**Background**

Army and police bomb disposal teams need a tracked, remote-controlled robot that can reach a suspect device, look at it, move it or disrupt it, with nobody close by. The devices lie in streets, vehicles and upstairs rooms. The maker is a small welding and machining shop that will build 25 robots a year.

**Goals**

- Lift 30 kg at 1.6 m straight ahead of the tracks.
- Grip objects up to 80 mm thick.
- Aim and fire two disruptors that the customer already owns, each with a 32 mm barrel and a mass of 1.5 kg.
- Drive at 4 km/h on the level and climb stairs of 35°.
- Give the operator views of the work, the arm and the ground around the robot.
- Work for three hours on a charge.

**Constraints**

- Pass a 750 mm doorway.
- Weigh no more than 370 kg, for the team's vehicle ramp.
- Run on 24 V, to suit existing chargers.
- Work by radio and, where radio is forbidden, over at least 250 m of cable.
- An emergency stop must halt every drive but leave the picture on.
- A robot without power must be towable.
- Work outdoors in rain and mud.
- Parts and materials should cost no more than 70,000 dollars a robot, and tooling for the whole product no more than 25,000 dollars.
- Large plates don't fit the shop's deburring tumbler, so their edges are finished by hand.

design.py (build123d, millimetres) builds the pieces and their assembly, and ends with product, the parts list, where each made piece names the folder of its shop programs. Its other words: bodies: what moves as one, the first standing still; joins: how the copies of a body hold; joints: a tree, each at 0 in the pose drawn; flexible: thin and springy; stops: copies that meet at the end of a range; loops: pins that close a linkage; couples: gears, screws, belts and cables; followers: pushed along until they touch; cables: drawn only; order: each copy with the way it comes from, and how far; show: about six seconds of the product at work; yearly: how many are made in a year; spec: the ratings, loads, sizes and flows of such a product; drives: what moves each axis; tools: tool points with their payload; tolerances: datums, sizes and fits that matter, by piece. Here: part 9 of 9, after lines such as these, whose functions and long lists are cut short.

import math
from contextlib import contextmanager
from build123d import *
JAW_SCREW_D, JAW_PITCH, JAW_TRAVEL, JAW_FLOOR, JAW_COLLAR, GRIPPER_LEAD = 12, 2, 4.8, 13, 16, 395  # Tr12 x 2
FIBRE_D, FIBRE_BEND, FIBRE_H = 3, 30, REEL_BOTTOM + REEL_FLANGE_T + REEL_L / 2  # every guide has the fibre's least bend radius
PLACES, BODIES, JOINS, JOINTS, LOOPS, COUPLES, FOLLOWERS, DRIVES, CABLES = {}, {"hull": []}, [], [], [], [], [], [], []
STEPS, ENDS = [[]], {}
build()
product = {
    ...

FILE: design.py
    # Rails. 24 V battery: two 12 V 70 Ah in series, through the terminal fuse (150 A) and the isolator to the fuse block (main fuse 125 A).
    # Ahead of the contactor, which no motor is: charging socket (15 A), converter (7.5 A) and radio (2 A, by the right platform socket, with its link to the controller).
    # 24 V drives, 100 A: through the contactor, whose coil the two stop buttons (in series, the arm's by the controller's turret socket, the slip ring and the signal lead) and the controller's watchdog open, to the traction driver and the drive fuses:
    # arm 40 A (slip ring, then its own 6 x 2.5 mm2 lead on the power plugs, three contacts a pole; the boards limit their sum to 38 A), hull board 20 A, pedestal board 5 A,
    # tool board 3 A (two ways of the slip ring, the signal lead and plug box socket 1; it returns by the arm's power lead).
    # 12 V, 8 A: from the converter, for controller, cameras and fibre converter; it leaves the controller by 2 A fuses, to the turret and to the link. 5 V: on each board. In shell 12 plugs a 7 A core takes two contacts.
    # Traction motors (39 A, limited to 60 A), their brakes and tachometers: traction driver, by the two motor leads in the hull.
    # Gear-change solenoids (1 A): traction driver, by their own leads, on the controller's RANGE line and only at a standstill; without power the low range is in.
    # For towing, the handle in the tail pulls both brakes off by two Bowden cables, for as long as it is held out.
    # Track lock valves (0.7 A together): the hull board's fourth output, only while the hull shifts; the controller allows that with the tracks stopped and the nose not down.
    # Shift actuators (7 A) with their sensors: the hull's axis driver board, by the hull sockets. Winder: its third output, by the left pedestal and the converter's case.
    # Slew motor, shoulder and both elbow actuators (7 A), slew and shoulder sensors: first board in the arm, by the signal lead to the turret and by the plug box.
    # Telescope (thin coil), tilt, roll and jaw motors (thick coil): second board in the arm. Every axis gives its board one absolute 0 to 5 V position;
    # end switches lie in the motors' own leads. Roll brake: tool board, by the thick coil.
    # The thick coil has 21 cores on 26 ways: tilt 6 x 0.5 mm2 (0.7 V lost at 6.3 A), jaws 2 x 0.5, roll 2 x 0.25, brake, sensors and camera supply 9 x 0.14, and a coaxial pair.
    # The 8 mm leads from the driver box to the plug box take 24 and 20 of their 26 ways. The four accessory sockets get 12 V and the bus from the signal lead.
    # Level wind (0.4 A): its own driver, on the pedestal board's supply and bus, by the converter's case. Video aerial: radio, by a coaxial lead up the mast. Whip and rod aerials: the radio's two command receivers.
    # Pan and tilt motors: the board in the left pedestal, whose supply and bus come by the left platform socket; the right head's by the lead between the platform sockets. Rear cameras: fibre converter.
    # Load pin: controller board, on the turret's 12 V and bus, by the third socket of the turret panel.
    # Speaker and arm cameras: controller board, by the slip ring; the cameras go on by the signal lead and plug box socket 1 to sockets 5, 6 and 7.
    # Each has a video core of its own, and the controller's video switch passes one to the link.
    # Tool terminals: tool board, by shell 14 sockets and a coiled lead of their own, inside the thick coil. Its relays short each tool until the key switch,
    # the arming relay and that tool's relay are all on. Key switch and arming lamps: tool board, by plug box socket 4.
    # The capped socket on the left pedestal charges the batteries (10 A); the other capped sockets are for service and accessories.
    "cables": CABLES,
    "order": STEPS[0],
    "show": [
        {"move": {"left track": 240, "right track": 240, "left shift": -4, "right shift": -4, "reel": 180, "level wind": FIBRE_D / 2, "turret": 25, "left camera pan": 25, "right camera pan": -30}, "seconds": 1.5},
        {"move": {"left shift": 4, "right shift": 4, "shoulder": 45, "elbow": -30, "telescope": 320, "head tilt": -25, "jaws": JAW_TRAVEL, "left camera tilt": 10, "right camera tilt": 10}, "seconds": 2},
        {"move": {"gripper roll": 180, "jaws": -JAW_TRAVEL}, "seconds": 1},
        {"move": {"shoulder": 10, "elbow": -50, "telescope": 600, "head tilt": -30, "turret": -40, "left camera pan": -40, "left camera tilt": -30}, "seconds": 2},
    ],
    "spec": {"grams": 330000, "volts": 24, "run_hours": 3},
}
